We survey farmland, quarries and power lines, and we want our own electric mapping drone: a fixed-wing aircraft that takes off and lands vertically from a farm track. Our crews fly it and our workshop pays for every repair, so a broken wing or tail should come off in the field with ordinary hex keys, and one person should have it ready in 15 minutes. Plan for 120 a year. Without the camera, I'd like parts and labour under €9,000 each.

It should stay up for 4 hours with our usual camera, cruising at about 20 m/s. That camera is 127 mm wide, 96 deep with its viewfinder and 60 high, with a 61 mm lens, and weighs 625 g. It must look straight down. Some customers will bring other sensors, up to 4 kg of payload in all. Our flight permission stops at 16 kg take-off mass. Span has to stay under 3.3 m, and taken apart for the van nothing may be longer than 1.5 m. It will land on 40 mm stubble, sometimes at 1.5 m/s, and work from -20 to 40 °C and through showers. Anyone standing beside it must be able to cut the main power from outside without a tool.

You have a well-equipped general workshop to draw on: machining, welding, sheet metal, woodworking, plastics forming and moulding, several kinds of 3D printing, painting and electronics assembly. Our regular suppliers cover castings, forgings, extrusions, rubber, springs, composite tube, motors and batteries. Laminating is the one thing we don't do ourselves, and bought-in laminated work is expensive.

---

**Four hours rules out hovering**

At 16 kg the aircraft weighs 157 N. Four 22-inch rotors need about 1.05 N·m each at 4,650 rpm to hold it. That is 2.05 kW at the shafts, or about 55 A from a 44.4 V supply. Two 6-cell packs of 38 Ah in series hold 1.69 kWh and would hover it for only 41 minutes, so a plain multirotor is out.

On a wing, I take a lift-to-drag ratio of 14 at 20 m/s. Drag is then 11 N, and cruise draws about 8 A. Four hours take 32 Ah, and three minutes of hover take 3 Ah more.

**Separate propellers for lift and cruise**

Tilting two lift rotors forward would save a motor. But a hover propeller has a pitch of only 188 mm, which matches 20 m/s only at 6,400 rpm, and its limit is 6,500. It would cruise near full speed, and wastefully. A coarser propeller would hover badly. I use four fixed lift rotors and one 400 mm pusher of 305 mm pitch, with nothing that tilts. The pusher leaves the nose free for camera and pitot.

Each lift rotor gives 81 N at 6,500 rpm, so four give 324 N, twice the weight. That takes 2.05 N·m of the motor's 2.1 peak; hover takes 1.05 of its rated 1.4. Cruise asks about 0.57 N·m of the pusher (300 W at 5,000 rpm), against 0.9 rated.

**Two booms, and a tail that joins them**

The lift rotors sit 453 mm out and 390 mm fore and aft of the middle. Their tips clear the pod by more than 80 mm, and the discs on one boom stay 221 mm apart. The motors hang under the booms, so thrust presses each mount against its tube and the clamp screws carry little.

The same booms carry the tail. A tailplane with two fins takes an elevator and two rudders for pitch and yaw. An inverted V does both with two, and its apex ties the booms together. All four control surfaces are one foam profile on a 6 mm carbon tube.

At 20 m/s and full deflection the hinge moment is about 0.1 N·m (245 Pa × 0.0265 m² × 0.052 m × 0.3). The servos are rated 0.6, and their linkage is 1:1.

**A wing that fits the van**

A span of 2,998 mm gives 0.74 m², so 16 kg at 20 m/s needs a lift coefficient of 0.87. That is high, and its distance from the stall isn't shown yet. A split in the middle would leave two halves of 1.5 m, right at the limit, with the joint where bending is greatest. I split at x = 490 instead, just outside the booms. Each outer wing plugs in with a 20 mm carbon joiner, engaged over 160 mm, and an 8 mm pin stops it twisting. One M4 screw locks it.

I size the spar for a 3 g gust. The weakest place is the 5 mm of bare 22 × 20.1 tube between doubler and joiner. There 177 N acts at 522 mm on a section modulus of 317 mm³, about 290 MPa if the skins carry nothing. Whether the tube bears that isn't shown: its supplier must state its bending strength. Full lift thrust gives less: 162 N at 390 mm on 562 mm³ is about 110 MPa at the pod's mounting.

**Skins without a laminating shop**

Carbon sandwich would be lightest, but fifteen laminated shells and skins per aircraft would break the price. Injection tools a metre long never pay back at 120 a year. I form the shells from ASA sheet in hollow tools and rout the openings. Sides need draft, and deep shapes must be split along their widest line. The tail section is symmetric, so one skin serves four places.

Sheet of 0.7 to 1.0 mm is floppy alone. Seven rows of foam webs along each half of the wing tie its skins together, and plywood ribs hold the webs. Ribs, bulkheads and trays are laser-cut plywood with tabs and slots, which locate the frame with little jigging. Intricate fittings such as boom frames, tail roots and hatch frames are printed in PA12 powder and need no tools. Clamps, motor mounts and collars are 6061, milled or turned, because they hold threads and fits. Spars and booms are bought carbon tube.

**Standing on stubble**

The pusher's axis is 255 mm above the floor, which leaves 55 mm under its tips. The two front legs are one bent strip of 7075, 4 mm thick. At 400 N a foot, the bolt holes see about 460 MPa (400 N × 145 mm / 125 mm³), close to yield at around 500. The strip lies on rubber pads. The rear leg is a ventral fin with a carbon rod inside and a 30 mm shoe.

**Power, heat and leads**

All five drives at their limit draw 200 A for seconds; the packs bear peaks of 228 A, and their connectors 250 A. Four speed controllers sit on aluminium plates in the wing's underside, and the fifth on a heat sink over its own scoop. In the pod, looms run between its walls and the battery bay's side plates; in the wing, through holes in the ribs. Leads at booms and collars are coiled, so they can be plugged by hand before the joint closes.

A loop key in the battery hatch breaks the bus with a finger pull. Its lip overlaps the hatch, so the packs can't be reached with the key in. A stop button on the hatch's other side blocks all motor signals.

**Building and mending it**

The pod's frame is bonded on the bench, laid in the lower shell and closed by the upper one. The centre wing bolts on with four M5 screws, and the booms clamp under it. Outer wings, tail, camera and packs follow, then the lift propellers, and the key last.

In the field an outer wing comes off with one screw, and the tail with two collar nuts. A lift motor leaves with its mount once two fairing screws and four clamp screws are out and its leads unplugged, and a dowel sets it true again. A control surface is freed by undoing its pushrod and drawing its hinge pin, once the outer wing or the tail's apex is off.

**Check against the brief**

- Take-off mass, 16 kg: to be tested. My budget was 14.2 kg with packs and camera. In ASA, foam and plywood, packs of 44 Ah would make it 16.0 kg, plus 0.7 kg of wire and glue. This is the price of avoiding laminate. So the packs hold only 38 Ah: 16.7 − 7.6 × 6/44 = 15.7 kg, which leaves 0.3 for new parts. To balance the tail they stand at the front of their bay, with foam spacers behind them. The contactor below may take all of the 0.3 kg, so a complete aircraft must be weighed, and its balance checked.
- Payload, 4 kg: missed with these packs. It needs packs of at most 1.6 kg each (16 − 4 − 8.5 of airframe − 0.3 for new parts = 3.2 a pair) that still bear 200 A, and more spacers, and flies for less time. Whether so light a pair balances 4 kg in the nose must still be worked out.
- Endurance, 4 h: to be tested; by calculation 35 of 38 Ah at 16 kg. A lift-to-drag ratio of 12.8 (14 × 32/35) or cold cells would use up those last 3 Ah, so the test must measure the ratio and include a flight at -20 °C. Lithium cells usually lose more than that in such cold, so a way to keep the packs warm has to be worked out first.
- Cruise, 20 m/s: to be tested. At 16 kg the lift coefficient is 0.87; the wing's maximum, and from it the stall speed, must be worked out before the first flight.
- Camera, fit: met. It passes a 134 mm wide opening and looks through a 67 mm window.
- Camera, straight down: met in cruise, by calculation. The wing's chord is parallel to the body, so a lift coefficient of 0.87 needs about 6° nose up (0.87 / 0.094 per degree, less 3° for camber), and a level mount would tilt the camera with it. Two printed wedges under its dampers turn it back by 6°. In hover it looks 6° aft; the buyer must say whether pictures are taken there too.
- Span under 3.3 m: met, 2,998 mm.
- Packed length under 1.5 m: met, 1,339 mm for the centre section with its lift propellers along the booms.
- Stubble, 40 mm: met, 55 mm under the pusher.
- Touch-down at 1.5 m/s: to be tested; I estimate that the bow takes 1.9. That leaves out the notch and fatigue at its bolt holes, and the rear leg, which has no spring; these need their own sums before the test.
- -20 to 40 °C: to be tested. The control surfaces have 1.2 mm of end play for shrinkage.
- Showers: to be tested. The hatches have gaskets, a foam ring closes the 1 mm gap round the stop button, and the belly drains, but the pusher motor is vented.
- Power cut from outside: missed while the rotors turn, met by the key with them stopped. It lies between the front rotors, so while they turn nobody should reach for it, and the stop must come by radio. A tag at each wing tip, 766 mm outside the discs (1,499 − 453 − 280) and pulled outward, must open a contactor in the main bus that can't drop out in flight. Its type and mass, and how the tags' leads cross the wing joints, have to be worked out. A push button won't do: 15 N downward there topples the aircraft toward its user (157 N × 127 mm / 1,351 mm, measured from the line through a front foot and the rear one).
- Ready in 15 minutes: to be tested.
- Field repair with hex keys: met for outer wings and tail. The bonded pod is workshop work, and the pusher motor's screws are reached only from ahead of the firewall, in the pod's narrow end.
- Cost, €9,000: not shown; parts and labour at 120 a year still have to be priced. Formed sheet, laser-cut plywood, shared skins and control surfaces, and bought tube serve it.

Two further points stay open: losing a lift motor in hover means losing the aircraft, which the buyer hasn't agreed to, and the tail spars enter the apex by only about 15 mm, so the load on its printed sockets has to be worked out.

The falling aircraft could hit someone, and a spare drive at each corner would cost 9 Ah of cells (38 × 1.6/6.6). So the autopilot must still be set to hold hover over a clear circle, and everyone must stay outside; its radius has to be worked out.

The contactor with its tags and the light packs for 4 kg aren't in the model yet. There is no release without them, nor without that radius.

design.py (build123d, millimetres) builds the pieces and their assembly, and ends with product, the parts list, where each made piece names the folder of its shop programs. Its other words: bodies: what moves as one, the first standing still; joins: how the copies of a body hold; joints: a tree, each at 0 in the pose drawn; loops: pins that close a linkage; cables: drawn only; order: each copy with the way it comes from, and how far; show: about six seconds of the product at work; yearly: how many are made in a year; spec: the ratings, loads, sizes and flows of such a product; drives: what moves each axis; tools: tool points with their payload; balances: it walks, flies, swims or balances. Part 1 of 5:

FILE: design.py
"""Twin-boom VTOL mapping drone: four lift rotors under the booms, a pusher, ailerons and an inverted-V tail.

x points to the right wing tip, y to the nose, z up; the origin is on the floor under the middle of the rotors.
"""

import math
from bisect import bisect
from functools import cache
from itertools import accumulate

from build123d import *


# ---- Main layout
SPAN = 2998
POD_Z = 255  # the pod's axis over the floor, which the upright pusher clears by 55
BOOM_Z, WING_Z = POD_Z + 5, POD_Z + 31  # boom axes and wing chord plane
BOOM_X, ROTOR_Y = 453, 390
SEAM = 0.09  # each half shell stops this far short of its parting plane: the bond line
BOND = 0.15  # between a shell and the ribs inside it
PLY, THIN_PLY, THICK_PLY = 3, 2, 4

# ---- Pod, measured from its axis
POD_WALL = 1.0
POD_END, NOSE_DOME = -563, 190
POD_ROWS = [  # y, half width, height, depth, fullness above and below
    (548, 90, 48, 82, 2.7, 2.4), (335, 92, 51, 84, 3.0, 2.5), (250, 95, 56, 89, 3.2, 2.6), (140, 95, 60, 91, 3.2, 2.7),
    (0, 92, 60, 91, 2.6, 2.8), (-120, 87, 58, 88, 2.2, 2.8), (-230, 82, 53, 82, 2.3, 2.8), (-330, 74, 47, 73, 2.4, 2.6),
    (-410, 63, 40, 61, 2.4, 2.4), (-470, 49, 34, 46, 2.2, 2.2), (-520, 35, 30, 33, 2, 2), (-575, 25, 25, 25, 2, 2),
]
DECK = 21  # the ledge that the hatches lie on
HUMP_FRONT, HUMP_REAR, ROOT_BLEND = 143, -182, 18  # the part of the pod's back that belongs to the centre wing
NOSE_SPLIT, DECK_END, HATCH_GAP = 360, -492, 0.4  # hatch seams

# ---- Wing, measured from its chord plane
CAMBER, THICKNESS, EDGE_HALF = 0.03, 0.12, 0.5  # NACA 3412 with a 1 mm trailing edge
UPPER_SKIN, LOWER_SKIN, CENTRE_LOWER_SKIN = 0.7, 1.0, 0.7  # the outer wings are laid down on their undersides
WING_LE, WING_TE = 122, -160
SPLIT, SPLIT_GAP = 490, 0.2  # the joint between centre wing and outer wing
WING_ROWS = [  # x, leading edge, trailing edge
    (480, WING_LE, WING_TE), (630, 120, -158), (775, 116, -153), (910, 109, -146), (1030, 102, -138), (1140, 94, -129), (1235, 85, -120),
    (1312, 75, -112), (1372, 62, -105), (1417, 47, -100), (1450, 31, -96), (1472, 15, -93), (1488, -3, -91), (SPAN // 2, -22, -89),
]
SPAR_Y, REAR_SPAR_Y, SPAR_Z = 30, -50, 6
SPAR_D, REAR_SPAR_D, JOINER_D, OUTER_SPAR_D, PIN_D = 22, 10, 20, 16, 8
GLUE = 0.1  # play on the diameter of a tube that is bonded or plugged in
DOUBLER, JOINER, OUTER_SPAR, PIN = (-325, 325), (330, 662), (582, 1320), (450, 655)  # from x to x
CENTRE_RIB_X, JOINER_RIB_X, MIDDLE_RIB_X, TIP_RIB_X = 235, 650, 1050, 1405
ROOT_RIB_X = SPLIT + SPLIT_GAP + THICK_PLY / 2
DOUBLER_PORTS = (-280, -140, 0, 140, 280)  # the doubler goes in dry, and its glue is injected here
WEB, WEB_LAP = 3, 0.35  # foam webs along the span tie the skins together; they cross the ribs in slots of this share of the height
WEB_ROWS = [(72, 495, 1150), (45, 495, 1285), (15, 495, 1290), (-9, 495, 1290), (-32, 498, 1290), (-60, 495, 1150), (-96, 495, 785)]  # y, and from x to x in the outer wing
WEB_Y = [y for y, *_ in WEB_ROWS]
CENTRE_WEB_X, WEB_STEP = 72, (300, 5.5)  # where the centre wing's webs start; x and z of their step over the controllers
CHANNEL_Y, CHANNEL_D = (58.5, 3, -20.5), 14  # the leads run between the webs, through holes in the ribs
SERVO_WAY_X, SERVO_WAY_D = 720, 8  # the aileron servo's lead crosses the webs here
NOSE_BACK, NOSE_SLOT, CENTRE_NOSE_X = 7.5, 3.8, 95  # the strip behind the leading seam: its back from the edge, how deep it sits in the ribs, and where it starts
NOSE_Z = {CENTRE_LOWER_SKIN: 0.1, LOWER_SKIN: 0.4}  # it lies midway between the skins
HARD_POINT_X, WING_BOLT_Y, BOSS_D, BOLT_GUIDE = 63, (72, -103), 13, (12, 14, 58)
SADDLE_Y, LEAD_Y, TAIL_LEAD_Y = (88, -80), (58, -8), -33
LATCH_X, LATCH_Y, LATCH_D, PLUG_Y = 479, -24, 10, 2
FRAME_WEB_X, FRAME_NOSE = 423, (WING_LE - 5, WING_LE - 2)
COOLER_X, COOLER_Y, COOLER_Z, COOLER, COOLER_SCREWS = 375, 30, -9.6, (98, 112, 1), (90, 104)
WING_CONTROLLER_Y = (63, -3)
FORMER_Y = (HUMP_FRONT - 2.5, HUMP_REAR + 2.3)
PACK_CONNECTOR, POWER_PLUG, PHASE_PLUG, SIGNAL_PLUG = (36, 18, 22), (22, 10.5, 20), (21, 9, 12), (14, 7, 10)  # width, height, length of each half
BOOM_PLUGS, BOOM_PLUG_Z = [*((y, PHASE_PLUG) for y in LEAD_Y), (TAIL_LEAD_Y, SIGNAL_PLUG)], 14.5  # this far over the boom's axis; they hang on coiled leads, and are plugged by hand before the boom goes up
HUMP_POWER, HUMP_SIGNAL = (13.5, 9.5), (35, 7)  # x and z in the rear former

# ---- Tail, measured from the lower end of the hinge line: X up the panel, Y forward
TAIL_SLOPE, TAIL_SWEEP = 37, 4
TAIL_HINGE = (24, -968)  # up the panel from the boom's axis, and along the boom
TAIL_LE, TAIL_THICK = 104, 18.7
TAIL_SKIN = 0.7
TAIL_ROOT_ROWS = [  # X, leading edge, trailing edge, thickness
    (-29, 160, -16, 10), (-24, 154, -29, 14), (-17, 145, -39, 16.5), (-7, 135, -47, 18), (6, 125, -51, 18.7),
    (22, 117, -52, 18.7), (42, 110, -52, 18.7), (65, 106, -52, 18.7), (90, TAIL_LE, -52, TAIL_THICK),
]
TAIL_ROOT_END, TAIL_WEB_Y, TAIL_NOSE_BACK = TAIL_ROOT_ROWS[-1][0], 42, 7
SLEEVE_D, SLEEVE_FRONT, SLEEVE_END = 23, -795, -992  # the tail root's socket on the boom
TAIL_SPAR_Y, TAIL_SPAR_D, TAIL_SPAR = 74, 10, (-6, 529)
APEX_SCREW_X = 523
PRINT_WALL = 0.9

# ---- Control surfaces, measured from the horn's end of the hinge line
SURFACE_LENGTH, SURFACE_CHORD, SURFACE_NOSE = 510, 52, 6.4
COLD_PLAY = 1  # a surface stops this far short at its far end: wing and tail shrink in the cold, and its carbon rod does not
HINGE_D, HINGE_PLAY, END_PLAY, SHROUD, HINGE_SPAR_Y = 6, 0.2, 0.5, 4, 8.5
HINGE_PIN_D, HINGE_PIN_HOLE, PIN_HEAD, PIN_GUIDE_BORE, PIN_GUIDE_D = 2, 2.05, (4, 1.5), 2.2, 5  # a surface comes off when its pin is drawn
HINGE_BUSH, BUSH_FLANGE = (2.03, 4, 6), 0.4  # the bush's bore, outside and length
PIN_CHAMFER, BUSH_LEAD_IN = 0.7, 0.5  # the pin slides along the floor of the rod's bore, and its point climbs into the far bush
FORK, FORK_TONGUE, FORK_NOTCH = (5, 11, 3), 6, (8, 8)  # the middle hinge: width, height and reach behind the rod's axis; the surface's notch for it
AILERON_START, AILERON_SWEEP, AILERON_DROOP = (791, -100.5, 4.2), 4.5, 4.6
AILERON_RANGE, RUDDERVATOR_RANGE = 20, 25
HORN, HORN_THICK, PUSHROD = 17, 2.5, 48  # servo arm, pushrod and horn form a parallelogram
SERVO_X, SERVO_Y, SERVO_THICK, SERVO_LEAD_Y, AILERON_SERVO_TILT = (6, 41), (26, 56), 10, 35, -3
SERVO_COVER_X, SERVO_COVER_Y, SERVO_COVER_THICK, SERVO_SCREWS = (0, 50), (20, 62), 1, [(3, 26), (45.6, 56)]
SERVO_WALL, SERVO_BOSS_D = 1.5, 7  # in the tail root: round the servo and under its cover, and round the cover's screws

# ---- Booms
BOOM_D, BOOM_BORE, TAIL_BOOM_D, TAIL_BOOM_BORE = 25, 23, 20, 18
BOOM_FRONT, BOOM_END, TAIL_BOOM_END = 420, -499, -890
COLLAR_D, COLLAR_THREAD, COLLAR_PITCH, COLLAR_LIP, SPIGOT = 34, 30, 1.5, 3, 40
CLAMP_HALF, CLAMP_WIDE, CLAMP_SCREW_X, CLAMP_GAP, CAP_EAR, CAP_WALL = 22, 8, 18, 0.5, 6, 2.5
MOUNT_SADDLE_Y, MOUNT_FLOOR, MOUNT_BOTTOM, MOUNT_HOLE, FAIRING_SCREW_Z = 22, -16, -19, 12, -14.5
LIFT_MOTOR_D, LIFT_MOTOR_HIGH, LIFT_MOTOR_CIRCLE, PROPELLER_SCREWS = 66, 36, 32, 20  # the lift drives hang under the pods
LIFT_PROPELLER_D, LIFT_PITCH, LIFT_HUB = 559, 188, 6
LIFT_BLADE = [(0.03, 20, 4, 0), (0.1, 24, 4.5, 12), (0.2, 38, 4.4, 24), (0.35, 49, 4, 30), (0.5, 47, 3.4, 30), (0.65, 40, 2.7, 30), (0.8, 31, 2, 30), (0.92, 21, 1.3, 30), (1, 10, 0.7, 30)]  # share of the radius, chord, thickness, steepest angle
DOWEL_D, DOWEL_REACH, PLUG_ROOM = 3, 1.5, 2  # dowels reach into the boom's wall, and clock it and its motors; room round a plug in that wall
PHASE_EXIT, GROMMET = 56, (24, 12)  # from a rotor's axis to the slot where its leads leave the boom, and that slot
FRONT_POD_ROWS = [(66, 33, 18, 2.4), (-4, 33, 18, 2.6), (-26, 29, 17.5, 2.6), (-46, 22.5, 16.5, 2.4), (-66, 16.5, 14.8, 2.1), (-88, 13.8, 13.8, 2)]  # y, half width, half height, fullness
REAR_POD_ROWS = [(62, 13.8, 13.8, 2), (46, 18.5, 15.5, 2.2), (26, 28.5, 17.5, 2.6), (0, 34, 18, 2.6), (-26, 28.5, 17.5, 2.6), (-46, 18.5, 15.5, 2.2), (-62, 13.8, 13.8, 2)]
FRONT_POD_DOME = 64

# ---- Pusher and ventral fin, measured from the pod's axis
PUSHER_Y, PUSHER_D, PUSHER_PITCH, PUSHER_PARKED = -588, 400, 305, 4
SPINNER_PROFILE = [(26, -568), (25.3, -584), (23, -601), (17.5, -619), (10.5, -631), (3.2, -637)]  # radius, y
PUSHER_HUB, PUSHER_SHAFT, PUSHER_SHAFT_END = 12, 8, -607
PUSHER_BLADE = [(0.04, 13, 7, 8), (0.15, 20, 7, 34), (0.28, 29, 5, 40), (0.45, 35, 3.8, 40), (0.62, 34, 3, 40), (0.78, 29, 2.2, 40), (0.9, 22, 1.5, 40), (1, 8, 0.7, 40)]
PUSHER_MOTOR_D, PUSHER_MOTOR_LONG, PUSHER_CIRCLE = 46, 50, 30
PUSHER_MOUNT, PUSHER_WEB, PUSHER_MOUNT_SCREWS, PUSHER_RECESS, PUSHER_VENT, PUSHER_VENT_CIRCLE = (60, 44, 9), 4, (50, 15), 39, 9, 28
FIN_Y, FIN_POST, FIN_SCREWS, FOOT_HIGH = -471, (10, 24), 14, 3
FIN_SHOE, FIN_SHOE_Y, FIN_ROD_D, FIN_ROD_TOP = (30, 2, 5), -503, 6, (-475, -40)  # the shoe's sole, rim and cone, and the carbon rod inside the fin
FIN_SOLE = FOOT_HIGH - POD_Z
FIN_ROWS = [(-32, -452, -497, 13), (-88, -465, -503, 12), (-141, -478, -508, 11), (-172, -485, -510, 11), (FIN_SOLE + 1, -495, -516, 11)]  # z, leading edge, trailing edge, thickness
SCOOPS, SCOOP_WALL = {"motor": (-503, 34, 22, -20, -50), "controller": (-388, 56, 16, -40, -78)}, 1.6  # mouth, length, half width, top and floor of the air scoops under the pod
SCOOP_WINDOWS = [(-518, 38, 24), (-411, 26, 42)]  # y, width and length of the belly's openings over them
MOTOR_OUTLET = (-539, 34)  # the tail cone is open below from here aft, and this wide

# ---- Inside of the pod, measured from its axis
NOSE_BULKHEAD_Y, WING_BULKHEAD_Y, BATTERY_BULKHEAD_Y, REAR_BULKHEAD_Y, FIREWALL_Y = 360, 86, -118, -376, -498
BAY_HALF, BAY_FLOOR, TAB_HALF, SLOT_PLAY = 56, -69, 18, 0.15
RAIL_NOTCH = {NOSE_BULKHEAD_Y: 78, WING_BULKHEAD_Y: 70, BATTERY_BULKHEAD_Y: 68, REAR_BULKHEAD_Y: 56}  # how far in the seam rails reach
LOOM_X, LOOM_Z, LOOM_SLOT = 75.5, -21, (28, 8)  # outboard of the wing bolts' guides
NOSE_LOOM, NOSE_LOOM_HOLE = (68, -22), 22
PACK, PACK_Y, PACK_PLAY = (104, 173, 84), (90, 263), 3
ROOF_PAD, ROOF_PAD_X = (10, 170, 4), 47  # foam strips take up the play over the rear pack
SPACER = (100, 40, 60)  # three stand behind the packs; for a heavier nose load they go ahead of them
STRAP_Y, STRAP_WIDE, STRAP_THICK, STRAP_SCREW_X, TEE_NUT = (176.5, 277), 20, 2, 66, (4, 10, 3.8)  # the nut's barrel, flange and length
PACK_PLUG, KEY_AT = (67, 240), (67, 314)  # windows in both rails: the second holds the key's socket on the right and the stop button's post on the left
KEY_CAP, KEY_CAP_LIP = (20, 38), 2.5
STOP_HOLE, STOP_POST, SWITCH_THREAD, SWITCH_PANEL = 16, 35, 12, 2
AVIONICS_FLOOR, STANDOFF, BOARD_THICK, BOARD_RADIUS = -26, 8, 1.6, 3
POWER_BOARD, POWER_BOARD_Y, POWER_BOARD_SCREWS = (90, 66), -226, (81, 57)
CARRIER_BOARD, CARRIER_BOARD_Y, CARRIER_BOARD_SCREWS = (84, 92), -309, (75, 83)
WIRE_PITCH = 14  # the two screw terminals of a heavy lead
POWER_PORTS = {"left pack": (-17, 25.5), "right pack": (17, 25.5), "left wing": (-17, 12), "right wing": (17, 12), "pusher": (0, -1.5), "carrier": (0, -28)}
CARRIER_PORTS = {
    "power": (22, 40), "right wing": (35, 23.25), "left wing": (-35, 23.25), "sensors": (-35, -1), "camera": (35, 3), "arming": (-35, -18), "satellite": (35, -20), "pusher": (20, -41),
}
AUTOPILOT, AUTOPILOT_AT, AUTOPILOT_SCREWS = (38, 38, 22), (0, 14), 30  # on the carrier board
RADIO, RADIO_AT, RECEIVER, RECEIVER_AT = (33, 26, 8), (-14, -26), (12, 18, 3), (15, -22)
HEADER = 2  # the modules stand this high on their pin headers and feet
CONTROLLER, PUSHER_CONTROLLER_Y, HEAT_SINK = (70, 30, 12), -418, (24, 60, 12)
ANTENNA_Y, ANTENNA_D, STRIP_ANTENNA, STRIP_ANTENNA_AT = -410, 48, (6, 70, 1), (-76, -190)
CAMERA_Y, CAMERA, LENS_D, SHELF_TOP, DAMPER, DAMPER_AT, CAMERA_STRAP_X = 401, (127, 72, 60), 61, -46, 12, (54, 26), 39
CAMERA_TILT, CAMERA_WEDGE = 6, 4.5  # the nose points up by this angle in cruise; height of the wedges under the dampers, at their middle
CAMERA_STRAP = (14, 1.5)
PITOT_Y, PITOT_TOP, PITOT_Z, PITOT_TIP, SENSOR_AT, SENSOR = 484, -38, -85, 589, (22, 468), (20, 16, 8)
GEAR_Y, GEAR_PAD, GEAR_BOTTOM, GEAR_SCREWS, GEAR_FLOOR, GEAR_RUBBER = 200, (66, 56), -92.5, (52, 32), 6, (12, 52, 2)
BOW_THICK, BOW_RADIUS, BOW_SLOPE, BOW_TOP, BOW_FOOT = 4, 24, 60, 40, 24
BOW_WIDE = (56, 44, 24)  # at the bolts, the shoulders and the feet
BOW_BREAK = 0.3  # the chamfer that is milled on all edges of its outline; the solid leaves it off
HATCHES = {  # rear and front seam, half outline of the opening, its corner radius, screws
    "nose": ((NOSE_SPLIT, 560), [(67, 365), (67, 446), (26, 471)], 4, [(76, 373), (26, 481)]),
    "battery": ((HUMP_FRONT + HATCH_GAP / 2, NOSE_SPLIT), [(79, 149), (79, 354)], 24, [(81, 152), (78, 351)]),
    "avionics": ((DECK_END + HATCH_GAP, HUMP_REAR - HATCH_GAP / 2), [(16, -485), (50, -363), (61, -190)], 16, [(37, -441), (65, -191)]),
}
PLUG_ARCH = [(44, -20), (44, 11.5), (26, 16.2)]  # half the way for the wing's plugs through the avionics hatch's front wall, from the chord plane
WING_OPENING = [(70, -128), (78, 100)]
GASKET, GASKET_SQUEEZED, PLUG_GASKET, HATCH_PLATE, HATCH_WELL = 1.5, 1, 2, 2, 6.2
RIVET_NUT = (5, 8, 8.5)  # M3: shank, head, length; the head sets the gasket's squeeze
CLEAR = {2: 2.4, 3: 3.4, 4: 4.5, 5: 5.5}  # clearance holes for screws
UPRIGHT, HANGING = (Align.CENTER, Align.CENTER, Align.MIN), (Align.CENTER, Align.CENTER, Align.MAX)


# ======================================================================== Curved bodies


def ring(x, half, below, above, fullness, slope, side):
    """A section across X: widest at z = 0, leaning in from there by the draft; side keeps one half, which reaches a little past z = 0."""
    edges, mid = [], -0.3 * side
    for high, power in zip((above - mid, -below - mid), fullness):
        lean = min(slope * abs(high), 0.6 * half)
        turns = [k * math.pi / 400 for k in range(401)]
        rise = [abs(math.sin(t)) ** (2 / power) if 0 < k < 400 else 0 for k, t in enumerate(turns)]
        fine = [Vector(x, (half - lean * r) * math.copysign(abs(math.cos(t)) ** (2 / power), math.cos(t)), mid + high * r) for t, r in zip(turns, rise)]
        run = [0, *accumulate((b - a).length for a, b in zip(fine, fine[1:]))]
        spots = [(bisect(run, s := run[-1] * k / 12) - 1, s) for k in range(1, 12)]
        points = [fine[0], *(fine[i] + (fine[i + 1] - fine[i]) * ((s - run[i]) / (run[i + 1] - run[i])) for i, s in spots), fine[-1]]
        ways = [Vector(0, -lean, way * high).normalized() * (run[-1] / 12) for way in (1, -1)]
        edges.append(Edge.make_spline(points, ways, parameters=list(range(13)), scale=False))
    return Wire([edges[side < 0], Edge.make_line((x, -half, mid), (x, half, mid))] if side else edges)


def evened(rows, count):
    """Rows at even steps, on curves that pass through the given ones without overshoot."""
    steps = [math.hypot(b[0] - a[0], max(abs(v - u) for u, v in zip(a[1:4], b[1:4]))) for a, b in zip(rows, rows[1:])]
    rates = [[(v - u) / h for u, v in zip(a, b)] for a, b, h in zip(rows, rows[1:], steps)]
    slopes = [rates[0], *([2 * p * q / (p + q) if p * q > 0 else 0 for p, q in zip(a, b)] for a, b in zip(rates, rates[1:])), rates[-1]]
    out = []
    for i in range(count):
        s, k = i * sum(steps) / (count - 1), 0
        while k < len(steps) - 1 and s > steps[k]:
            s, k = s - steps[k], k + 1
        t, h = s / steps[k], steps[k]
        out.append([(1 + 2 * t) * (1 - t) ** 2 * a + t * (1 - t) ** 2 * h * p + t * t * (3 - 2 * t) * b + t * t * (t - 1) * h * q for a, b, p, q in zip(rows[k], rows[k + 1], slopes[k], slopes[k + 1])])
    return out


def streamline(rows, wall=0.0, dome=0, side=0, count=40):
    """A smooth body along y through rows from front to back, its front rounded over dome; with wall, the room inside it."""
    rows = [(-y, *rest) for y, *rest in rows]
    if wall:
        near = [(rows[max(k - 1, 0)], rows[min(k + 1, len(rows) - 1)]) for k in range(len(rows))]
        rows = [(r[0], *(r[i] - wall * math.hypot(1, (b[i] - a[i]) / (b[0] - a[0])) for i in (1, 2, 3)), *r[4:]) for r, (a, b) in zip(rows, near)]
        rows[0], rows[-1] = (rows[0][0] + (wall if dome else -0.5), *rows[0][1:]), (rows[-1][0] + 0.5, *rows[-1][1:])
    if dome:
        x, *sizes, upper, lower = rows[0]
        rows = [(x + (dome - wall) * (1 - math.sqrt(1 - f * f)), *(f * s for s in sizes), upper, lower) for f in (0.08, 0.2, 0.3, 0.4, 0.5, 0.6, 0.7, 0.8, 0.87, 0.93, 0.97, 0.99, 1)] + rows[1:]
    aft = Plane((0, 0, 0), (0, -1, 0), (0, 0, 1))
    return Solid.make_loft([aft * ring(x, half, below, above, n, math.tan(math.radians(2)), side) for x, half, above, below, *n in evened(rows, count)])


def foil_point(s, chord, thickness, camber, inset=0.0):
    """A point of a NACA four-digit section, from its leading edge: s runs from -1 (trailing edge, below) to 1 (above)."""

    def at(s):
        u = s * s
        mean = camber * ((0.8 * u - u * u) / 0.16 if u < 0.4 else (0.2 + 0.8 * u - u * u) / 0.36)
        half = 5 * thickness * (0.2969 * s + math.copysign(u, s) * (-0.126 - 0.3516 * u + 0.2843 * u**2 - 0.1036 * u**3))
        return Vector(0, -chord * u, chord * (mean + half) + EDGE_HALF * s * u)

    way = (at(s + 1e-4) - at(s - 1e-4)).normalized()
    return at(s) + Vector(0, -way.Z, way.Y) * inset


def foil(x, le, te, thickness, camber=CAMBER, inset=(0, 0), back=1.0):
    """A closed section across X, set in by (above, below), and ending at the share back of its chord."""
    spots = [k / 12 * math.sqrt(back) for k in range(-12, 13)]
    depth = lambda s: inset[1] + (inset[0] - inset[1]) * min(max(s * 6 - 0.3, 0), 1)
    points = [Vector(x, le, 0) + foil_point(s, le - te, thickness, camber, depth(s)) for s in spots]
    return Wire([Edge.make_spline(points, parameters=list(range(25))), Edge.make_line(points[-1], points[0])])


def foil_room(x, le, te, thickness, camber, wall, side):
    """The section of the room inside the upper (1) or lower (-1) skin; it is open toward the other skin."""
    points = [Vector(x, le, 0) + foil_point(side * k / 14, le - te, thickness, camber, wall) for k in range(-1, 15)]
    corners = [points[-1], Vector(x, te - 2, -side * 3), Vector(x, te, -side * 12), Vector(x, le - 3, -side * 12), points[0]]
    return Wire([Edge.make_spline(points, parameters=list(range(16))), *(Edge.make_line(a, b) for a, b in zip(corners, corners[1:]))])


def block(x, y, z):
    """A box between the given limits."""
    return Solid.make_box(x[1] - x[0], y[1] - y[0], z[1] - z[0], Plane((x[0], y[0], z[0])))


def rod(d, start, end):
    """A cylinder from one point to another."""
    way = Vector(end) - Vector(start)
    return Solid.make_cylinder(d / 2, way.length, Plane(start, z_dir=way))


WING_STATIONS = evened(WING_ROWS, 40)


@cache
def pod_body(wall=0.0, side=0):
    return streamline(POD_ROWS, wall, NOSE_DOME, side)


@cache
def outer_wing_body():
    return Solid.make_loft([foil(*row, THICKNESS) for row in WING_STATIONS])


@cache
def outer_wing_room(wall, side):
    """The room under one skin of the outer wing; it stops one wall short of the tip."""
    rows = [(x, le - wall * (math.hypot(1, (le - a[1]) / (x - a[0])) - 1), te) for a, (x, le, te) in zip(WING_STATIONS, WING_STATIONS[1:])]
    rows = [WING_STATIONS[0], *rows[:-1], (rows[-1][0] - wall, rows[-1][1] + 1.5 * wall, rows[-1][2])]
    return Solid.make_loft([foil_room(*row, THICKNESS, CAMBER, wall, side) for row in rows])


def lower_skin(x):
    return LOWER_SKIN if x >= WING_ROWS[0][0] else CENTRE_LOWER_SKIN


def rib_foil(x, le=WING_LE, te=WING_TE):
    """The section that a rib fills, one bond line inside both skins."""
    return foil(x, le, te, THICKNESS, CAMBER, (UPPER_SKIN + BOND, lower_skin(x) + BOND), 0.9)


def wing_edges(x):
    """The leading and trailing edge at x."""
    k = max(bisect([row[0] for row in WING_STATIONS], x), 1)
    (x0, *inner), (x1, *outer) = WING_STATIONS[k - 1 : k + 1]
    return [a + (b - a) * max(x - x0, 0) / (x1 - x0) for a, b in zip(inner, outer)]


def foil_search(ahead, side, *section):
    """The point of a section's upper (1) or lower (-1) side at which ahead(point) stops holding."""
    low, high = 0, 1
    while high - low > 1e-5:
        point = foil_point(side * (s := (low + high) / 2), *section)
        low, high = (s, high) if ahead(point) else (low, s)
    return point


def web_limits(x, y):
    """The lowest and highest z of a web at this place, one bond line inside both skins."""
    le, te = wing_edges(x)
    height = lambda face, side, skin: foil_search(lambda p: le + p.Y > face, side, le - te, THICKNESS, CAMBER, skin + BOND).Z
    faces = (y - WEB / 2, y + WEB / 2)
    return max(height(face, -1, lower_skin(x)) for face in faces), min(height(face, 1, UPPER_SKIN) for face in faces)


def web_lap(x, y):
    """Where a web crosses a rib, the web is whole above this z, and the rib below it."""
    low, high = web_limits(x, y)
    return round(high - WEB_LAP * (high - low), 1)


def nose_front(x):
    """The y at which the nose strip's corners come within a bond line of the skins."""
    le, te = wing_edges(x)
    corner = lambda side, skin: foil_search(lambda p: side * (p.Z - NOSE_Z[lower_skin(x)]) < THICK_PLY / 2, side, le - te, THICKNESS, CAMBER, skin + BOND).Y
    return le + min(corner(1, UPPER_SKIN), corner(-1, lower_skin(x)))


@cache
def outer_wing_core():
    return Solid.make_loft([rib_foil(*row) for row in WING_STATIONS if row[0] < TIP_RIB_X + 40])


@cache
def centre_wing_body(reach=SPLIT + 10):
    return Solid.extrude(Face(foil(-reach, WING_LE, WING_TE, THICKNESS)), (2 * reach, 0, 0))


@cache
def hump_body(wall=0.0):
    """The top of the centre wing, blended into the pod's back; with wall, the room under it."""
    reach = SPLIT + 10 + wall
    wing = Solid.extrude(Face(foil_room(-reach, WING_LE, WING_TE, THICKNESS, CAMBER, wall, 1)), (2 * reach, 0, 0)) if wall else centre_wing_body()
    zone = block((-600, 600), (HUMP_REAR - 12 - wall, HUMP_FRONT + 12 + wall), (-0.25 - wall / 4, 60))
    back = pod_body(wall, 1).moved(Pos(0, 0, POD_Z - WING_Z))
    joined = (back & zone) + (wing & zone & block((-600, 600), (WING_TE + wall, 200), (-20, 60)) if wall else wing & zone)
    creases = [e for e in joined.edges() if e.bounding_box().size.Y > 100 and e.bounding_box().size.Z > 5 and abs(e.center().X) < 150]
    return joined.solid().fillet(ROOT_BLEND + wall, creases)


def cut_face(solid, plane):
    """The section of a body, in the plane's own coordinates."""
    return plane.to_local_coords((solid & Face.make_rect(4000, 4000, plane)).faces()[0])


def both_sides(points):
    """A half outline, x > 0, and its mirror image."""
    return [*points, *((-x, y) for x, y in points[::-1])]


def corners(wide, long):
    return [(x * wide / 2, y * long / 2) for x in (1, -1) for y in (1, -1)]


def tail_foil(x, le=TAIL_LE, te=-SURFACE_CHORD, thick=TAIL_THICK, inset=0.0, back=1.0):
    return foil(x, le, te, thick / (le - te), 0, (inset, inset), back)


def blade(rows, radius, pitch, hand):
    """One blade along +X for a propeller that pulls toward +Z; hand 1 turns anticlockwise seen from +Z."""
    sections = []
    for share, chord, thickness, most in rows:
        twist = min(math.degrees(math.atan(pitch / (2 * math.pi * share * radius))), most)
        turn = Rot(twist, 0, 0) if hand > 0 else Rot(-twist, 0, 0) * Rot(0, 0, 180)
        sections.append(foil(0, 0.4 * chord, -0.6 * chord, thickness / chord).moved(Pos(share * radius, 0, 0) * turn))
    return Solid.make_loft(sections)


# ======================================================================== Frames of reference

ON_POD, ON_WING = Pos(0, 0, POD_Z), Pos(0, 0, WING_Z)
ON_BOOM = Pos(BOOM_X, 0, BOOM_Z)  # the right boom
AILERON_HINGE = Pos(AILERON_START) * Rot(0, 0, AILERON_SWEEP)  # in the right wing
TAIL_HINGE_LINE = Pos(TAIL_HINGE) * Rot(0, 0, -TAIL_SWEEP)  # in the plane of the left panel
ON_TAIL = Pos(-BOOM_X, 0, BOOM_Z) * Rot(0, -TAIL_SLOPE, 0) * TAIL_HINGE_LINE  # the left panel


def opposite(place):
    """The same place on the other side of the aircraft, for a piece that is its own mirror image in X."""
    plane = Plane(place)
    flip = lambda v: Vector(-v.X, v.Y, v.Z)
    return Plane(flip(plane.origin), -flip(plane.x_dir), flip(plane.z_dir)).location


# ======================================================================== Pod: shells and hatches


def deck_recess(wall=0.0):
    """All that the upper shell leaves free for the hatches and the wing."""
    seat, low = WING_Z - POD_Z - 0.3 - wall, DECK - wall
    under = [Vector(0, WING_LE, WING_Z - POD_Z) + foil_point(-k / 12, WING_LE - WING_TE, THICKNESS, CAMBER, -0.5 - wall) for k in range(1, 13)]
    saddle = [(WING_LE + 1.2 + wall, seat), *((p.Y, p.Z) for p in under)]
    with BuildPart() as recess:
        with BuildSketch(Plane.YZ) as profile:
            with BuildLine():
                Spline(*saddle)
                Polyline(
                    saddle[-1], (WING_TE - 4, seat), (HUMP_REAR + 0.8 + wall, seat), (HUMP_REAR + wall, low), (DECK_END - wall, low), (DECK_END - 2 - wall, 80),
                    (600, 80), (600, low), (HUMP_FRONT - wall, low), (HUMP_FRONT - 0.8 - wall, seat), saddle[0],
                )
            make_face()
            fillet([v for v in profile.vertices() if abs(v.Y - low) < 0.01 and v.X < 500], 0.8 + wall)
        extrude(amount=120, both=True)
    return recess.part


def opening(points, radius, inset=0.0):
    with BuildSketch() as hole:
        Polygon(*both_sides(points), align=None)
        fillet(hole.vertices(), radius)
        if inset:
            offset(amount=-inset)
    return hole.sketch


def deck_openings():
    with BuildSketch() as holes:
        add(opening(WING_OPENING, 10))
        for _, outline, radius, _ in HATCHES.values():
            add(opening(outline, radius))
    return holes.sketch


HATCH_SPOTS = [spot for *_, screws in HATCHES.values() for spot in both_sides(screws)]


def belly_openings():
    with BuildSketch() as holes:
        with Locations((0, CAMERA_Y)):
            Circle(LENS_D / 2 + 3)  # the camera's window; the air that has passed boards and packs leaves by it
        with Locations((0, PITOT_Y)):
            Circle(3.5)
        with Locations((0, GEAR_Y)):
            RectangleRounded(GEAR_PAD[0] + 1, GEAR_PAD[1] + 1, 4.5)
        with Locations((0, FIN_Y)):
            RectangleRounded(FIN_POST[0] + 1, FIN_POST[1] + 1, 4.5)
        with Locations(both_sides([(HARD_POINT_X, y) for y in WING_BOLT_Y])):
            Circle(BOLT_GUIDE[0] / 2)  # a key reaches the wing bolts from below
        for y, wide, long in SCOOP_WINDOWS:
            with Locations((0, y)):
                RectangleRounded(wide, long, 8)
        with Locations((0, MOTOR_OUTLET[0])):
            RectangleRounded(MOTOR_OUTLET[1], MOTOR_OUTLET[0] - POD_END + 10, 6, align=(Align.CENTER, Align.MAX))
    return holes.sketch


def make_pod_upper_shell():
    with BuildPart() as shell:
        add(pod_body(0, 1) - deck_recess())
        add(block((-120, 120), (POD_END, 600), (SEAM, 90)), mode=Mode.INTERSECT)
        add(pod_body(POD_WALL, 1) - deck_recess(POD_WALL), mode=Mode.SUBTRACT)
        extrude(deck_openings().moved(Pos(0, 0, DECK - 4)), amount=30, mode=Mode.SUBTRACT)
        with Locations([(x, y, DECK) for x, y in HATCH_SPOTS]):
            Cylinder(RIVET_NUT[0] / 2, 4, mode=Mode.SUBTRACT)
    return shell.part


def make_pod_lower_shell():
    with BuildPart() as shell:
        add(pod_body(0, -1))
        add(block((-120, 120), (POD_END, 600), (-120, -SEAM)), mode=Mode.INTERSECT)
        add(pod_body(POD_WALL, -1), mode=Mode.SUBTRACT)
        extrude(belly_openings(), amount=-120, mode=Mode.SUBTRACT)
    return shell.part


def scoop(name):
    """Bonded under the belly, mouth forward; it turns ram air up through the opening over it"""
    mouth, long, half, top, floor = SCOOPS[name]
    with BuildPart() as duct:
        for wall, mode in ((0, Mode.ADD), (SCOOP_WALL, Mode.SUBTRACT)):
            with BuildSketch(Plane.YZ):
                with Locations((mouth, top)):
                    Ellipse(long - wall, top - floor - wall)
                    Rectangle(long, top - floor, align=Align.MAX, mode=Mode.INTERSECT)
            extrude(amount=half - wall, both=True, mode=mode)
        add(pod_body(-BOND, -1), mode=Mode.SUBTRACT)
    return duct.part


def make_motor_scoop():
    return scoop("motor")


def make_controller_scoop():
    return scoop("controller")


def hatch_zone(name, bottom, top, inset=0.0):
    rear, front = HATCHES[name][0]
    return block((-120, 120), (rear + HATCH_GAP / 2 + inset, front - HATCH_GAP / 2 - inset), (bottom, top))


def hatch(name):
    with BuildPart() as cover:
        add(pod_body(0, 1))
        add(hatch_zone(name, DECK + HATCH_GAP, 90), mode=Mode.INTERSECT)
        add(pod_body(POD_WALL, 1), mode=Mode.SUBTRACT)
        with Locations([(x, y, DECK + 20) for x, y in both_sides(HATCHES[name][3])]):
            Cylinder(HATCH_WELL / 2, 40, mode=Mode.SUBTRACT)
    return cover.part


def plug_arch():
    with BuildSketch() as arch:
        Polygon(*both_sides(PLUG_ARCH), align=None)
    return arch.sketch


def hatch_frame(name):
    """Stiffens a hatch, closes its ends, locates it by a lip in the opening, and sinks its screws in wells"""
    _, outline, radius, screws = HATCHES[name]
    bottom = DECK + GASKET_SQUEEZED
    with BuildPart() as frame:
        add(hatch_zone(name, bottom, 90, 0.2))
        add(hatch_zone(name, bottom + HATCH_PLATE, 90, 0.2 + PRINT_WALL), mode=Mode.SUBTRACT)
        with BuildSketch(Plane.XY.offset(bottom)):
            with Locations(both_sides(screws)):
                Circle(HATCH_WELL / 2 + 1.3)
        extrude(amount=40)
        with Locations([(x, y, bottom) for x, y in both_sides(screws)]):
            Cylinder(CLEAR[3] / 2, 10, mode=Mode.SUBTRACT)
            with Locations((0, 0, HATCH_PLATE + 25)):
                Cylinder(HATCH_WELL / 2, 50, mode=Mode.SUBTRACT)
        add(pod_body(POD_WALL + BOND, 1), mode=Mode.INTERSECT)
        extrude(opening(outline, radius, 0.4).moved(Pos(0, 0, bottom + 1)), amount=-4.5)
        extrude(opening(outline, radius, 1.6), amount=40, mode=Mode.SUBTRACT)
        if name == "nose":
            extrude(opening(outline[:2], radius), amount=40, mode=Mode.SUBTRACT)  # no lip beside and behind the camera, which sways on its dampers
        if name == "avionics":
            extrude(Plane((0, HUMP_REAR, WING_Z - POD_Z), (1, 0, 0), (0, -1, 0)) * plug_arch(), amount=13, dir=(0, -1, 0), mode=Mode.SUBTRACT)
    return frame.part


def hatch_gasket(name):
    """Sheds rain from above; the pod is open below for its cooling air, and drains there"""
    (rear, front), outline, radius, screws = HATCHES[name]
    with BuildPart() as gasket:
        with BuildSketch():
            add(cut_face(pod_body(POD_WALL + 1, 1), Plane.XY.offset(DECK + GASKET)))
            with Locations((0, (rear + front) / 2)):
                Rectangle(240, front - rear - 2, mode=Mode.INTERSECT)
            add(opening(outline, radius), mode=Mode.SUBTRACT)
            with Locations(both_sides(screws)):
                Circle(RIVET_NUT[1] / 2 + 0.2, mode=Mode.SUBTRACT)
            if name == "avionics":
                with Locations((0, front)):
                    Rectangle(2 * PLUG_ARCH[0][0], 30, mode=Mode.SUBTRACT)
        extrude(amount=GASKET, dir=(0, 0, 1))
    return gasket.part


def make_nose_cover():
    return hatch("nose")


def battery_hatch_windows():
    """For the key on the right and the stop button on the left"""
    with BuildSketch() as windows:
        with Locations(KEY_AT):
            RectangleRounded(KEY_CAP[0] + 1, KEY_CAP[1] + 1, 3.5)
        with Locations((-KEY_AT[0], KEY_AT[1])):
            Circle(STOP_HOLE / 2)
    return windows.sketch


def make_battery_hatch():
    with BuildPart() as cover:
        add(hatch("battery"))
        extrude(battery_hatch_windows(), amount=90, mode=Mode.SUBTRACT)
    return cover.part


def make_avionics_hatch():
    return hatch("avionics")


def make_nose_cover_frame():
    return hatch_frame("nose")


def make_battery_hatch_frame():
    return hatch_frame("battery")


def make_avionics_hatch_frame():
    return hatch_frame("avionics")


def make_nose_gasket():
    return hatch_gasket("nose")


def make_battery_gasket():
    return hatch_gasket("battery")


def make_avionics_gasket():
    return hatch_gasket("avionics")


# ======================================================================== Pod: frame


def pod_station(y, thickness, top=80):
    """The outline of a bulkhead, taken at its smaller face, with its notches for the seam rails."""
    with BuildSketch() as outline:
        add(cut_face(pod_body(POD_WALL + BOND), Plane.XZ.offset(-y - math.copysign(thickness / 2, y - 140))))
        with Locations((0, top)):
            Rectangle(240, 80, align=(Align.CENTER, Align.MIN), mode=Mode.SUBTRACT)
        if y in RAIL_NOTCH:
            with Locations(both_sides([(RAIL_NOTCH[y] + 20, 0)])):
                Rectangle(40, THICK_PLY + SLOT_PLAY, mode=Mode.SUBTRACT)
    return outline.sketch


UNDER_DECK = DECK - POD_WALL - BOND


def make_nose_bulkhead():
    with BuildPart() as bulkhead:
        with BuildSketch(Plane.XZ):
            add(pod_station(NOSE_BULKHEAD_Y, PLY, UNDER_DECK))
            with Locations((0, -14)):
                RectangleRounded(96, 46, 10, mode=Mode.SUBTRACT)
            with Locations(both_sides([NOSE_LOOM])):
                Circle(NOSE_LOOM_HOLE / 2, mode=Mode.SUBTRACT)
            with Locations((0, BAY_FLOOR - PLY / 2), (0, SHELF_TOP - PLY / 2)):
                Rectangle(2 * TAB_HALF + SLOT_PLAY, PLY + SLOT_PLAY, mode=Mode.SUBTRACT)
        extrude(amount=PLY / 2, both=True)
    return bulkhead.part


def make_wing_bulkhead():
    with BuildPart() as bulkhead:
        with BuildSketch(Plane.XZ) as outline:
            add(pod_station(WING_BULKHEAD_Y, PLY, UNDER_DECK - 0.6))
            with Locations(outline.vertices().group_by(Axis.Y)[-1]):
                Circle(1.5, mode=Mode.SUBTRACT)  # clears the shell's inside corners
            with Locations((0, BAY_FLOOR - PLY)):
                Rectangle(2 * BAY_HALF + SLOT_PLAY, 120, align=(Align.CENTER, Align.MIN), mode=Mode.SUBTRACT)
            with Locations(both_sides([(LOOM_X, LOOM_Z)])):
                SlotOverall(*LOOM_SLOT, rotation=90, mode=Mode.SUBTRACT)
        extrude(amount=PLY / 2, both=True)
    return bulkhead.part


def make_battery_bulkhead():
    """The rear end of the battery bay."""
    with BuildPart() as bulkhead:
        with BuildSketch(Plane.XZ):
            add(pod_station(BATTERY_BULKHEAD_Y, PLY, UNDER_DECK))
            with Locations(both_sides([(25, -4), (25, -48)])):
                RectangleRounded(38, 24, 8, mode=Mode.SUBTRACT)
            with Locations(both_sides([(LOOM_X, LOOM_Z)])):
                SlotOverall(*LOOM_SLOT, rotation=90, mode=Mode.SUBTRACT)
            with Locations((0, BAY_FLOOR - PLY / 2), (0, AVIONICS_FLOOR - PLY / 2)):
                Rectangle(2 * TAB_HALF + SLOT_PLAY, PLY + SLOT_PLAY, mode=Mode.SUBTRACT)
        extrude(amount=PLY / 2, both=True)
    return bulkhead.part


TRAY_NECK, FIREWALL_TAB = 34, 8  # half widths of the avionics tray


def make_rear_bulkhead():
    with BuildPart() as bulkhead:
        with BuildSketch(Plane.XZ):
            add(pod_station(REAR_BULKHEAD_Y, PLY, UNDER_DECK))
            Polygon(*both_sides([(TRAY_NECK + SLOT_PLAY, AVIONICS_FLOOR - PLY), (TRAY_NECK + SLOT_PLAY, AVIONICS_FLOOR), (45, -14), (48, 0), (48, DECK)]), align=None, mode=Mode.SUBTRACT)
            with Locations((0, -46)):
                SlotOverall(56, 18, mode=Mode.SUBTRACT)
        extrude(amount=PLY / 2, both=True)
    return bulkhead.part


def make_firewall():
    with BuildPart() as firewall:
        with BuildSketch(Plane.XZ):
            add(pod_station(FIREWALL_Y, THICK_PLY))
            Circle(PUSHER_CIRCLE / 2 + 5, mode=Mode.SUBTRACT)
            with GridLocations(*PUSHER_MOUNT_SCREWS, 2, 2):
                Circle(CLEAR[3] / 2, mode=Mode.SUBTRACT)
            with Locations((0, AVIONICS_FLOOR - PLY / 2)):
                Rectangle(2 * FIREWALL_TAB + SLOT_PLAY, PLY + SLOT_PLAY, mode=Mode.SUBTRACT)
        extrude(amount=THICK_PLY / 2, both=True)
    return firewall.part


BAY_REAR, BAY_FRONT, BAY_KNEE = BATTERY_BULKHEAD_Y + PLY / 2, NOSE_BULKHEAD_Y - PLY / 2, 305
ROOF_FRONT, ROOF_Z = WING_BULKHEAD_Y - PLY / 2, BAY_FLOOR + PACK[2] + PACK_PLAY


def make_battery_tray():
    outline = [(TAB_HALF, BAY_REAR - PLY), (TAB_HALF, BAY_REAR), (BAY_HALF, BAY_REAR), (BAY_HALF, BAY_KNEE), (42, BAY_FRONT), (TAB_HALF, BAY_FRONT), (TAB_HALF, BAY_FRONT + PLY)]
    with BuildPart() as tray:
        with BuildSketch():
            Polygon(*both_sides(outline), align=None)
            with Locations(both_sides([(23, y) for y in (-76, -10, 50, 130, 262)])):
                RectangleRounded(32, 50, 8, mode=Mode.SUBTRACT)
            with Locations((0, 322)):
                RectangleRounded(60, 44, 8, mode=Mode.SUBTRACT)
        extrude(amount=-PLY)
    return tray.part


def make_side_plate():
    """Guides the packs, and is left solid over the landing gear; the looms run behind it."""
    top = THICK_PLY / 2
    with BuildPart() as plate:
        with BuildSketch(Plane.YZ):
            Polygon((BAY_REAR, BAY_FLOOR), (BAY_KNEE, BAY_FLOOR), (BAY_FRONT, BAY_FLOOR + 12), (BAY_FRONT, top), (ROOF_FRONT, top), (ROOF_FRONT, ROOF_Z), (BAY_REAR, ROOF_Z), align=None)
            with Locations([(y, -31) for y in (-80, -18, 44, 250)]):
                RectangleRounded(46, 48, 8, mode=Mode.SUBTRACT)
            with Locations((315, -26)):
                RectangleRounded(52, 38, 8, mode=Mode.SUBTRACT)
        extrude(amount=THIN_PLY / 2, both=True)
    return plate.part


def make_pack_roof():
    """Holds the rear pack's back end down; that slides in from the battery hatch, and the front pack shuts it in. One strap lies over both packs where they meet."""
    long = ROOF_FRONT - BAY_REAR
    with BuildPart() as roof:
        with BuildSketch():
            Rectangle(2 * BAY_HALF, long)
            with GridLocations(0, long / 3 - 4, 1, 3):
                RectangleRounded(2 * BAY_HALF - 28, long / 3 - 20, 8, mode=Mode.SUBTRACT)
        extrude(amount=THIN_PLY)
    return roof.part


def make_roof_pad():
    with BuildPart() as pad:
        with BuildSketch():
            RectangleRounded(*ROOF_PAD[:2], 4)
        extrude(amount=-ROOF_PAD[2])
    return pad.part


def make_pack_spacer():
    wide, thick, high = SPACER
    with BuildPart() as spacer:
        with BuildSketch(Plane.XZ):
            RectangleRounded(wide, high, 4)
            RectangleRounded(wide - 22, high - 22, 8, mode=Mode.SUBTRACT)
        extrude(amount=thick / 2, both=True)
    return spacer.part


def make_seam_rail():
    """Laps the seam between the shells, and hands the pod's weight to the wing bolts."""
    nose, wing, battery, rear = RAIL_NOTCH.values()
    inner = [
        (70, 436), (nose, 390), (nose, 354), (BAY_HALF, 344), (BAY_HALF, 172), (83, 145), (83, 112), (wing, 98), (wing, WING_BULKHEAD_Y - PLY / 2), (BAY_HALF, WING_BULKHEAD_Y - PLY / 2),
        (BAY_HALF, 58), (76, 36), (72, -68), (BAY_HALF, -89), (BAY_HALF, BAY_REAR), (battery, BAY_REAR), (battery, -130), (74, -150), (71, -230), (63, -330),
        (rear, REAR_BULKHEAD_Y + 6), (rear, REAR_BULKHEAD_Y - 8), (48, -425), (30, FIREWALL_Y + THICK_PLY / 2),
    ]
    with BuildPart() as rail:
        with BuildSketch():
            Polygon(*inner, (120, inner[-1][1]), (120, inner[0][1]), align=None)
            add(cut_face(pod_body(POD_WALL + BOND), Plane.XY.offset(THICK_PLY / 2)), mode=Mode.INTERSECT)
            with Locations([(HARD_POINT_X, y) for y in WING_BOLT_Y]):
                Circle(CLEAR[5] / 2, mode=Mode.SUBTRACT)
            with Locations([(STRAP_SCREW_X, y) for y in STRAP_Y]):
                Circle(TEE_NUT[0] / 2, mode=Mode.SUBTRACT)
            with Locations(PACK_PLUG, KEY_AT):
                Rectangle(PACK_CONNECTOR[1] + SLOT_PLAY, PACK_CONNECTOR[0] + SLOT_PLAY, mode=Mode.SUBTRACT)
        extrude(amount=THICK_PLY / 2, both=True)
    return rail.part


def make_stop_post():
    """Plugs into the left rail, and holds the stop button level with the hatch; origin on the rail."""
    long, wide, _ = PACK_CONNECTOR
    high = STOP_POST - THICK_PLY / 2
    with BuildPart() as post:
        with BuildSketch():
            Rectangle(wide, long)
        extrude(amount=-THICK_PLY)
        with BuildSketch():
            Rectangle(wide, long + 2)
        extrude(amount=high)
        with BuildSketch(Plane.XY.offset(1.5)):
            Rectangle(wide, long - 2)
        extrude(amount=high - 1.5 - SWITCH_PANEL, mode=Mode.SUBTRACT)
        Box(wide - 4, long - 6, 2 * THICK_PLY, mode=Mode.SUBTRACT)  # the lead's way
        Cylinder(SWITCH_THREAD / 2 + 0.15, 2 * high, mode=Mode.SUBTRACT)
    return post.part


def make_stop_gasket():
    """On the stop post, round the button; the battery hatch squeezes it"""
    with BuildPart() as gasket:
        with BuildSketch(Plane.XY.offset(STOP_POST)):
            with Locations((-KEY_AT[0], KEY_AT[1])):
                Circle(STOP_HOLE / 2 + 2)
                Circle(SWITCH_THREAD / 2 + 1.2, mode=Mode.SUBTRACT)
        extrude(amount=20)
        add(pod_body(POD_WALL - 0.5, 1), mode=Mode.INTERSECT)
    return gasket.part


def make_key_cap():
    """Bonded on the key. A finger hooks under its bridge; its lip lies over the hatch, so the hatch comes off only after the key."""
    wide, long = KEY_CAP
    seat = THICK_PLY / 2 + PACK_CONNECTOR[2]
    with BuildPart() as cap:
        with BuildSketch(Plane.XY.offset(seat)):
            with Locations(KEY_AT):
                RectangleRounded(wide + 2 * KEY_CAP_LIP, long + 2 * KEY_CAP_LIP, 3 + KEY_CAP_LIP)
        extrude(amount=40)
        add(pod_body(-0.3, 1), mode=Mode.SUBTRACT)
        with BuildSketch(Plane.XY.offset(seat)):
            with Locations(KEY_AT):
                RectangleRounded(wide, long, 3)
        extrude(amount=40)
        add(pod_body(-1.5, 1), mode=Mode.INTERSECT)
        with BuildSketch(Plane.XY.offset(seat + 1.5)):
            with Locations(KEY_AT):
                RectangleRounded(wide - 3, long - 3, 1.5)
        pocket = extrude(amount=40, mode=Mode.PRIVATE)
        bridge = block((0, 120), (KEY_AT[1] + 4, NOSE_SPLIT), (0, 90)) - pod_body(1.5, 1)
        add(pocket - bridge, mode=Mode.SUBTRACT)
    return cap.part


BOARD_POSTS = [(x * w / 2, y0 + y * h / 2) for y0, (w, h) in ((POWER_BOARD_Y, POWER_BOARD_SCREWS), (CARRIER_BOARD_Y, CARRIER_BOARD_SCREWS)) for x in (1, -1) for y in (1, -1)]

def make_avionics_tray():
    front, shoulder, rear = BATTERY_BULKHEAD_Y - PLY / 2, REAR_BULKHEAD_Y + PLY / 2, FIREWALL_Y + THICK_PLY / 2
    outline = [
        (FIREWALL_TAB, rear - THICK_PLY), (FIREWALL_TAB, rear), (16, rear), (TRAY_NECK, shoulder - 20), (TRAY_NECK, shoulder), (44, shoulder), (48, -190),
        (40, front), (TAB_HALF, front), (TAB_HALF, front + PLY),
    ]
    with BuildPart() as tray:
        with BuildSketch():
            Polygon(*both_sides(outline), align=None)
            with Locations(*BOARD_POSTS, (0, FIN_Y + FIN_SCREWS / 2), (0, FIN_Y - FIN_SCREWS / 2)):
                Circle(CLEAR[3] / 2, mode=Mode.SUBTRACT)
            for y, long in ((-156, 48), (POWER_BOARD_Y, 60), (CARRIER_BOARD_Y, 84)):
                with Locations((0, y)):
                    RectangleRounded(60, long, 10, mode=Mode.SUBTRACT)
            with Locations((0, PUSHER_CONTROLLER_Y)):
                Rectangle(HEAT_SINK[0] + 0.5, HEAT_SINK[1] + 0.5, mode=Mode.SUBTRACT)
        extrude(amount=-PLY)
    return tray.part


def make_antenna_plate():
    with BuildPart() as plate:
        with BuildSketch():
            Polygon(*both_sides([(53, -28), (61, 28)]), align=None)
            with Locations(both_sides([(38, 0)])):
                SlotOverall(36, 14, rotation=90, mode=Mode.SUBTRACT)
        extrude(amount=THIN_PLY)
    return plate.part


def make_camera_shelf():
    rear = NOSE_BULKHEAD_Y + PLY / 2
    with BuildPart() as shelf:
        with BuildSketch():
            Polygon(*both_sides([(TAB_HALF, rear - PLY), (TAB_HALF, rear), (100, rear), (100, PITOT_Y + 10)]), align=None)
            add(cut_face(pod_body(POD_WALL + BOND), Plane.XY.offset(SHELF_TOP - PLY)), mode=Mode.INTERSECT)
            with Locations((0, CAMERA_Y)):
                Circle(LENS_D / 2 + 4, mode=Mode.SUBTRACT)
            with Locations((0, PITOT_Y)):
                Circle(3.05, mode=Mode.SUBTRACT)
        extrude(amount=PLY, dir=(0, 0, -1))
    return shelf.part


def make_pitot_block():
    """Lengthens the pitot's bond in the shelf."""
    with BuildPart() as seat:
        with BuildSketch():
            RectangleRounded(18, 12, 2)
            Circle(3.05, mode=Mode.SUBTRACT)
        extrude(amount=PITOT_TOP - SHELF_TOP - 1)
    return seat.part


def make_camera_wedge():
    """Stands on the shelf under two dampers, so that the camera looks straight down in cruise"""
    half = DAMPER_AT[1] + DAMPER / 2
    rise = half * math.tan(math.radians(CAMERA_TILT))
    with BuildPart() as wedge:
        with BuildSketch(Plane.YZ):
            Polygon((-half, 0), (half, 0), (half, CAMERA_WEDGE - rise), (-half, CAMERA_WEDGE + rise), align=None)
        extrude(amount=DAMPER / 2, both=True)
    return wedge.part


def make_camera_plate():
    with BuildPart() as plate:
        with BuildSketch():
            RectangleRounded(CAMERA[0] - 3, CAMERA[1], 5)
            Circle(LENS_D / 2 + 0.5, mode=Mode.SUBTRACT)
        extrude(amount=THIN_PLY)
    return plate.part


# ======================================================================== Pod: legs and pusher


def make_gear_block():
    """Bonded under the battery tray; its pad passes through the belly, and the bow is bolted through its floor"""
    top = BAY_FLOOR - PLY
    wide, long = GEAR_PAD
    with BuildPart() as gear:
        with BuildSketch(Plane.XY.offset(top)):
            RectangleRounded(2 * BAY_HALF, long + 8, 6)
        extrude(amount=-1.5)
        with BuildSketch(*(Plane.XZ.offset(y) for y in (GEAR_SCREWS[1] / 2, -GEAR_SCREWS[1] / 2))):
            Polygon(*both_sides([(wide / 2 - 1, top - 14), (BAY_HALF, top - 3), (BAY_HALF, top)]), align=None)
        extrude(amount=1.5, both=True)  # gussets out to the side plates
        with BuildSketch(Plane.XY.offset(top)):
            RectangleRounded(wide, long, 4)
        extrude(amount=GEAR_BOTTOM - top)
        with BuildSketch(Plane.XY.offset(top)):
            RectangleRounded(wide - 3, long - 3, 2.5)
            with GridLocations(*GEAR_SCREWS, 2, 2):
                Circle(6.5, mode=Mode.SUBTRACT)
            with GridLocations(0, GEAR_SCREWS[1], 1, 2):
                Rectangle(wide, 3, mode=Mode.SUBTRACT)
        extrude(amount=GEAR_BOTTOM + 1.5 - top, mode=Mode.SUBTRACT)
        with BuildSketch(Plane.XY.offset(top)):
            with GridLocations(*GEAR_SCREWS, 2, 2):
                RegularPolygon((NUTS[4][0] + SLOT_PLAY) / 2, 6, major_radius=False)
        extrude(amount=GEAR_BOTTOM + GEAR_FLOOR - top, mode=Mode.SUBTRACT)
        with BuildSketch(Plane.XY.offset(top)):
            with GridLocations(*GEAR_SCREWS, 2, 2):
                Circle(CLEAR[4] / 2)
        extrude(amount=GEAR_BOTTOM - top, mode=Mode.SUBTRACT)
    return gear.part


def make_gear_pad():
    """Lies under the bolts on each side: the bow rocks on it and damps its bounce, and prises nothing"""
    with BuildPart() as pad:
        with BuildSketch():
            RectangleRounded(*GEAR_RUBBER[:2], 2)
            with GridLocations(0, GEAR_SCREWS[1], 1, 2):
                Circle(CLEAR[4] / 2, mode=Mode.SUBTRACT)
        extrude(amount=-GEAR_RUBBER[2])
    return pad.part


BOW_Z, BOW_EAR = GEAR_BOTTOM - GEAR_RUBBER[2] - BOW_THICK / 2, (GEAR_SCREWS[0] + GEAR_RUBBER[0]) / 2
BOW_DROP = POD_Z + BOW_Z - FOOT_HIGH - BOW_THICK / 2
BOW_MIDDLE = BOW_RADIUS + BOW_THICK / 2  # bend radius at half the thickness
BOW_LEG = (BOW_DROP - 2 * BOW_MIDDLE * (1 - math.cos(math.radians(BOW_SLOPE)))) / math.sin(math.radians(BOW_SLOPE))
BOW_TOE = BOW_TOP + 2 * BOW_MIDDLE * math.sin(math.radians(BOW_SLOPE)) + BOW_LEG * math.cos(math.radians(BOW_SLOPE)) + BOW_FOOT


def make_landing_bow():
    """The two front legs, ahead of the wing: a tapered spring that takes 400 N a foot, or a touch-down at 1.9 m/s"""
    slope = math.radians(BOW_SLOPE)
    corner = BOW_TOP + BOW_MIDDLE * math.tan(slope / 2)
    half = [(corner, 0), (corner + BOW_DROP / math.tan(slope), -BOW_DROP), (BOW_TOE, -BOW_DROP)]
    ear, shoulder, foot = (wide / 2 for wide in BOW_WIDE)
    leg = Pos(BOW_TOP + BOW_MIDDLE * math.sin(slope), 0, BOW_MIDDLE * (math.cos(slope) - 1)) * Rot(0, BOW_SLOPE, 0)
    with BuildPart() as bow:
        with BuildSketch(Plane.XZ):
            with BuildLine():
                FilletPolyline(*both_sides(half[::-1]), radius=BOW_MIDDLE)
                offset(amount=BOW_THICK / 2, kind=Kind.INTERSECTION)
            make_face()
            Rectangle(2 * BOW_TOE, 400, mode=Mode.INTERSECT)
        extrude(amount=ear, both=True)
        with BuildSketch():
            Polygon(*both_sides([(BOW_EAR, -ear), (BOW_TOP, -shoulder), (BOW_TOE, -shoulder), (BOW_TOE, shoulder), (BOW_TOP, shoulder), (BOW_EAR, ear)]), align=None)
            with GridLocations(*GEAR_SCREWS, 2, 2):
                Circle(CLEAR[4] / 2, mode=Mode.SUBTRACT)
        extrude(amount=BOW_DROP + BOW_THICK, both=True, mode=Mode.INTERSECT)
        with BuildSketch(Plane(leg), Plane(Rot(0, 0, 180) * leg)):
            Polygon((0, shoulder), (BOW_LEG, foot), (2 * BOW_LEG, foot), (2 * BOW_LEG, ear), (0, ear), align=None)
            mirror(about=Plane.XZ)
        extrude(amount=2 * BOW_FOOT, both=True, mode=Mode.SUBTRACT)
    return bow.part


FIN_ROD = (Vector(0, FIN_SHOE_Y, FIN_SOLE + 1), Vector(0, *FIN_ROD_TOP))
FIN_ROD_LONG = int((FIN_ROD[1] - FIN_ROD[0]).length)


def make_ventral_fin():
    """The rear leg, on a carbon rod and a wide shoe; its post passes through the belly into the fin socket, and is screwed under the avionics tray."""
    top = AVIONICS_FLOOR - PLY
    level = lambda z: Pos(0, 0, z) * Rot(0, 90, 0)
    with BuildPart() as fin:
        add(Solid.make_loft([tail_foil(0, le, te, thick).moved(level(z)) for z, le, te, thick in FIN_ROWS]))
        add(pod_body(-0.4, -1), mode=Mode.SUBTRACT)
        with BuildSketch(Plane.XY.offset(top)):
            with Locations((0, FIN_Y)):
                RectangleRounded(*FIN_POST, 4)
        extrude(amount=-24)
        with BuildSketch(Plane.XY.offset(top)):
            with Locations((0, FIN_Y + FIN_SCREWS / 2), (0, FIN_Y - FIN_SCREWS / 2)):
                Circle(2)  # heat-set inserts M3
        extrude(amount=-8, mode=Mode.SUBTRACT)
        sole, rim, cone = FIN_SHOE
        with Locations((0, FIN_SHOE_Y, FIN_SOLE)):
            Cylinder(sole / 2, rim, align=UPRIGHT)
            with Locations((0, 0, rim)):
                Cone(sole / 2, FIN_ROD_D, cone, align=UPRIGHT)
        low, high = FIN_ROD
        add(rod(FIN_ROD_D + 2 * GLUE, low + (low - high) / 50, high), mode=Mode.SUBTRACT)
    return fin.part
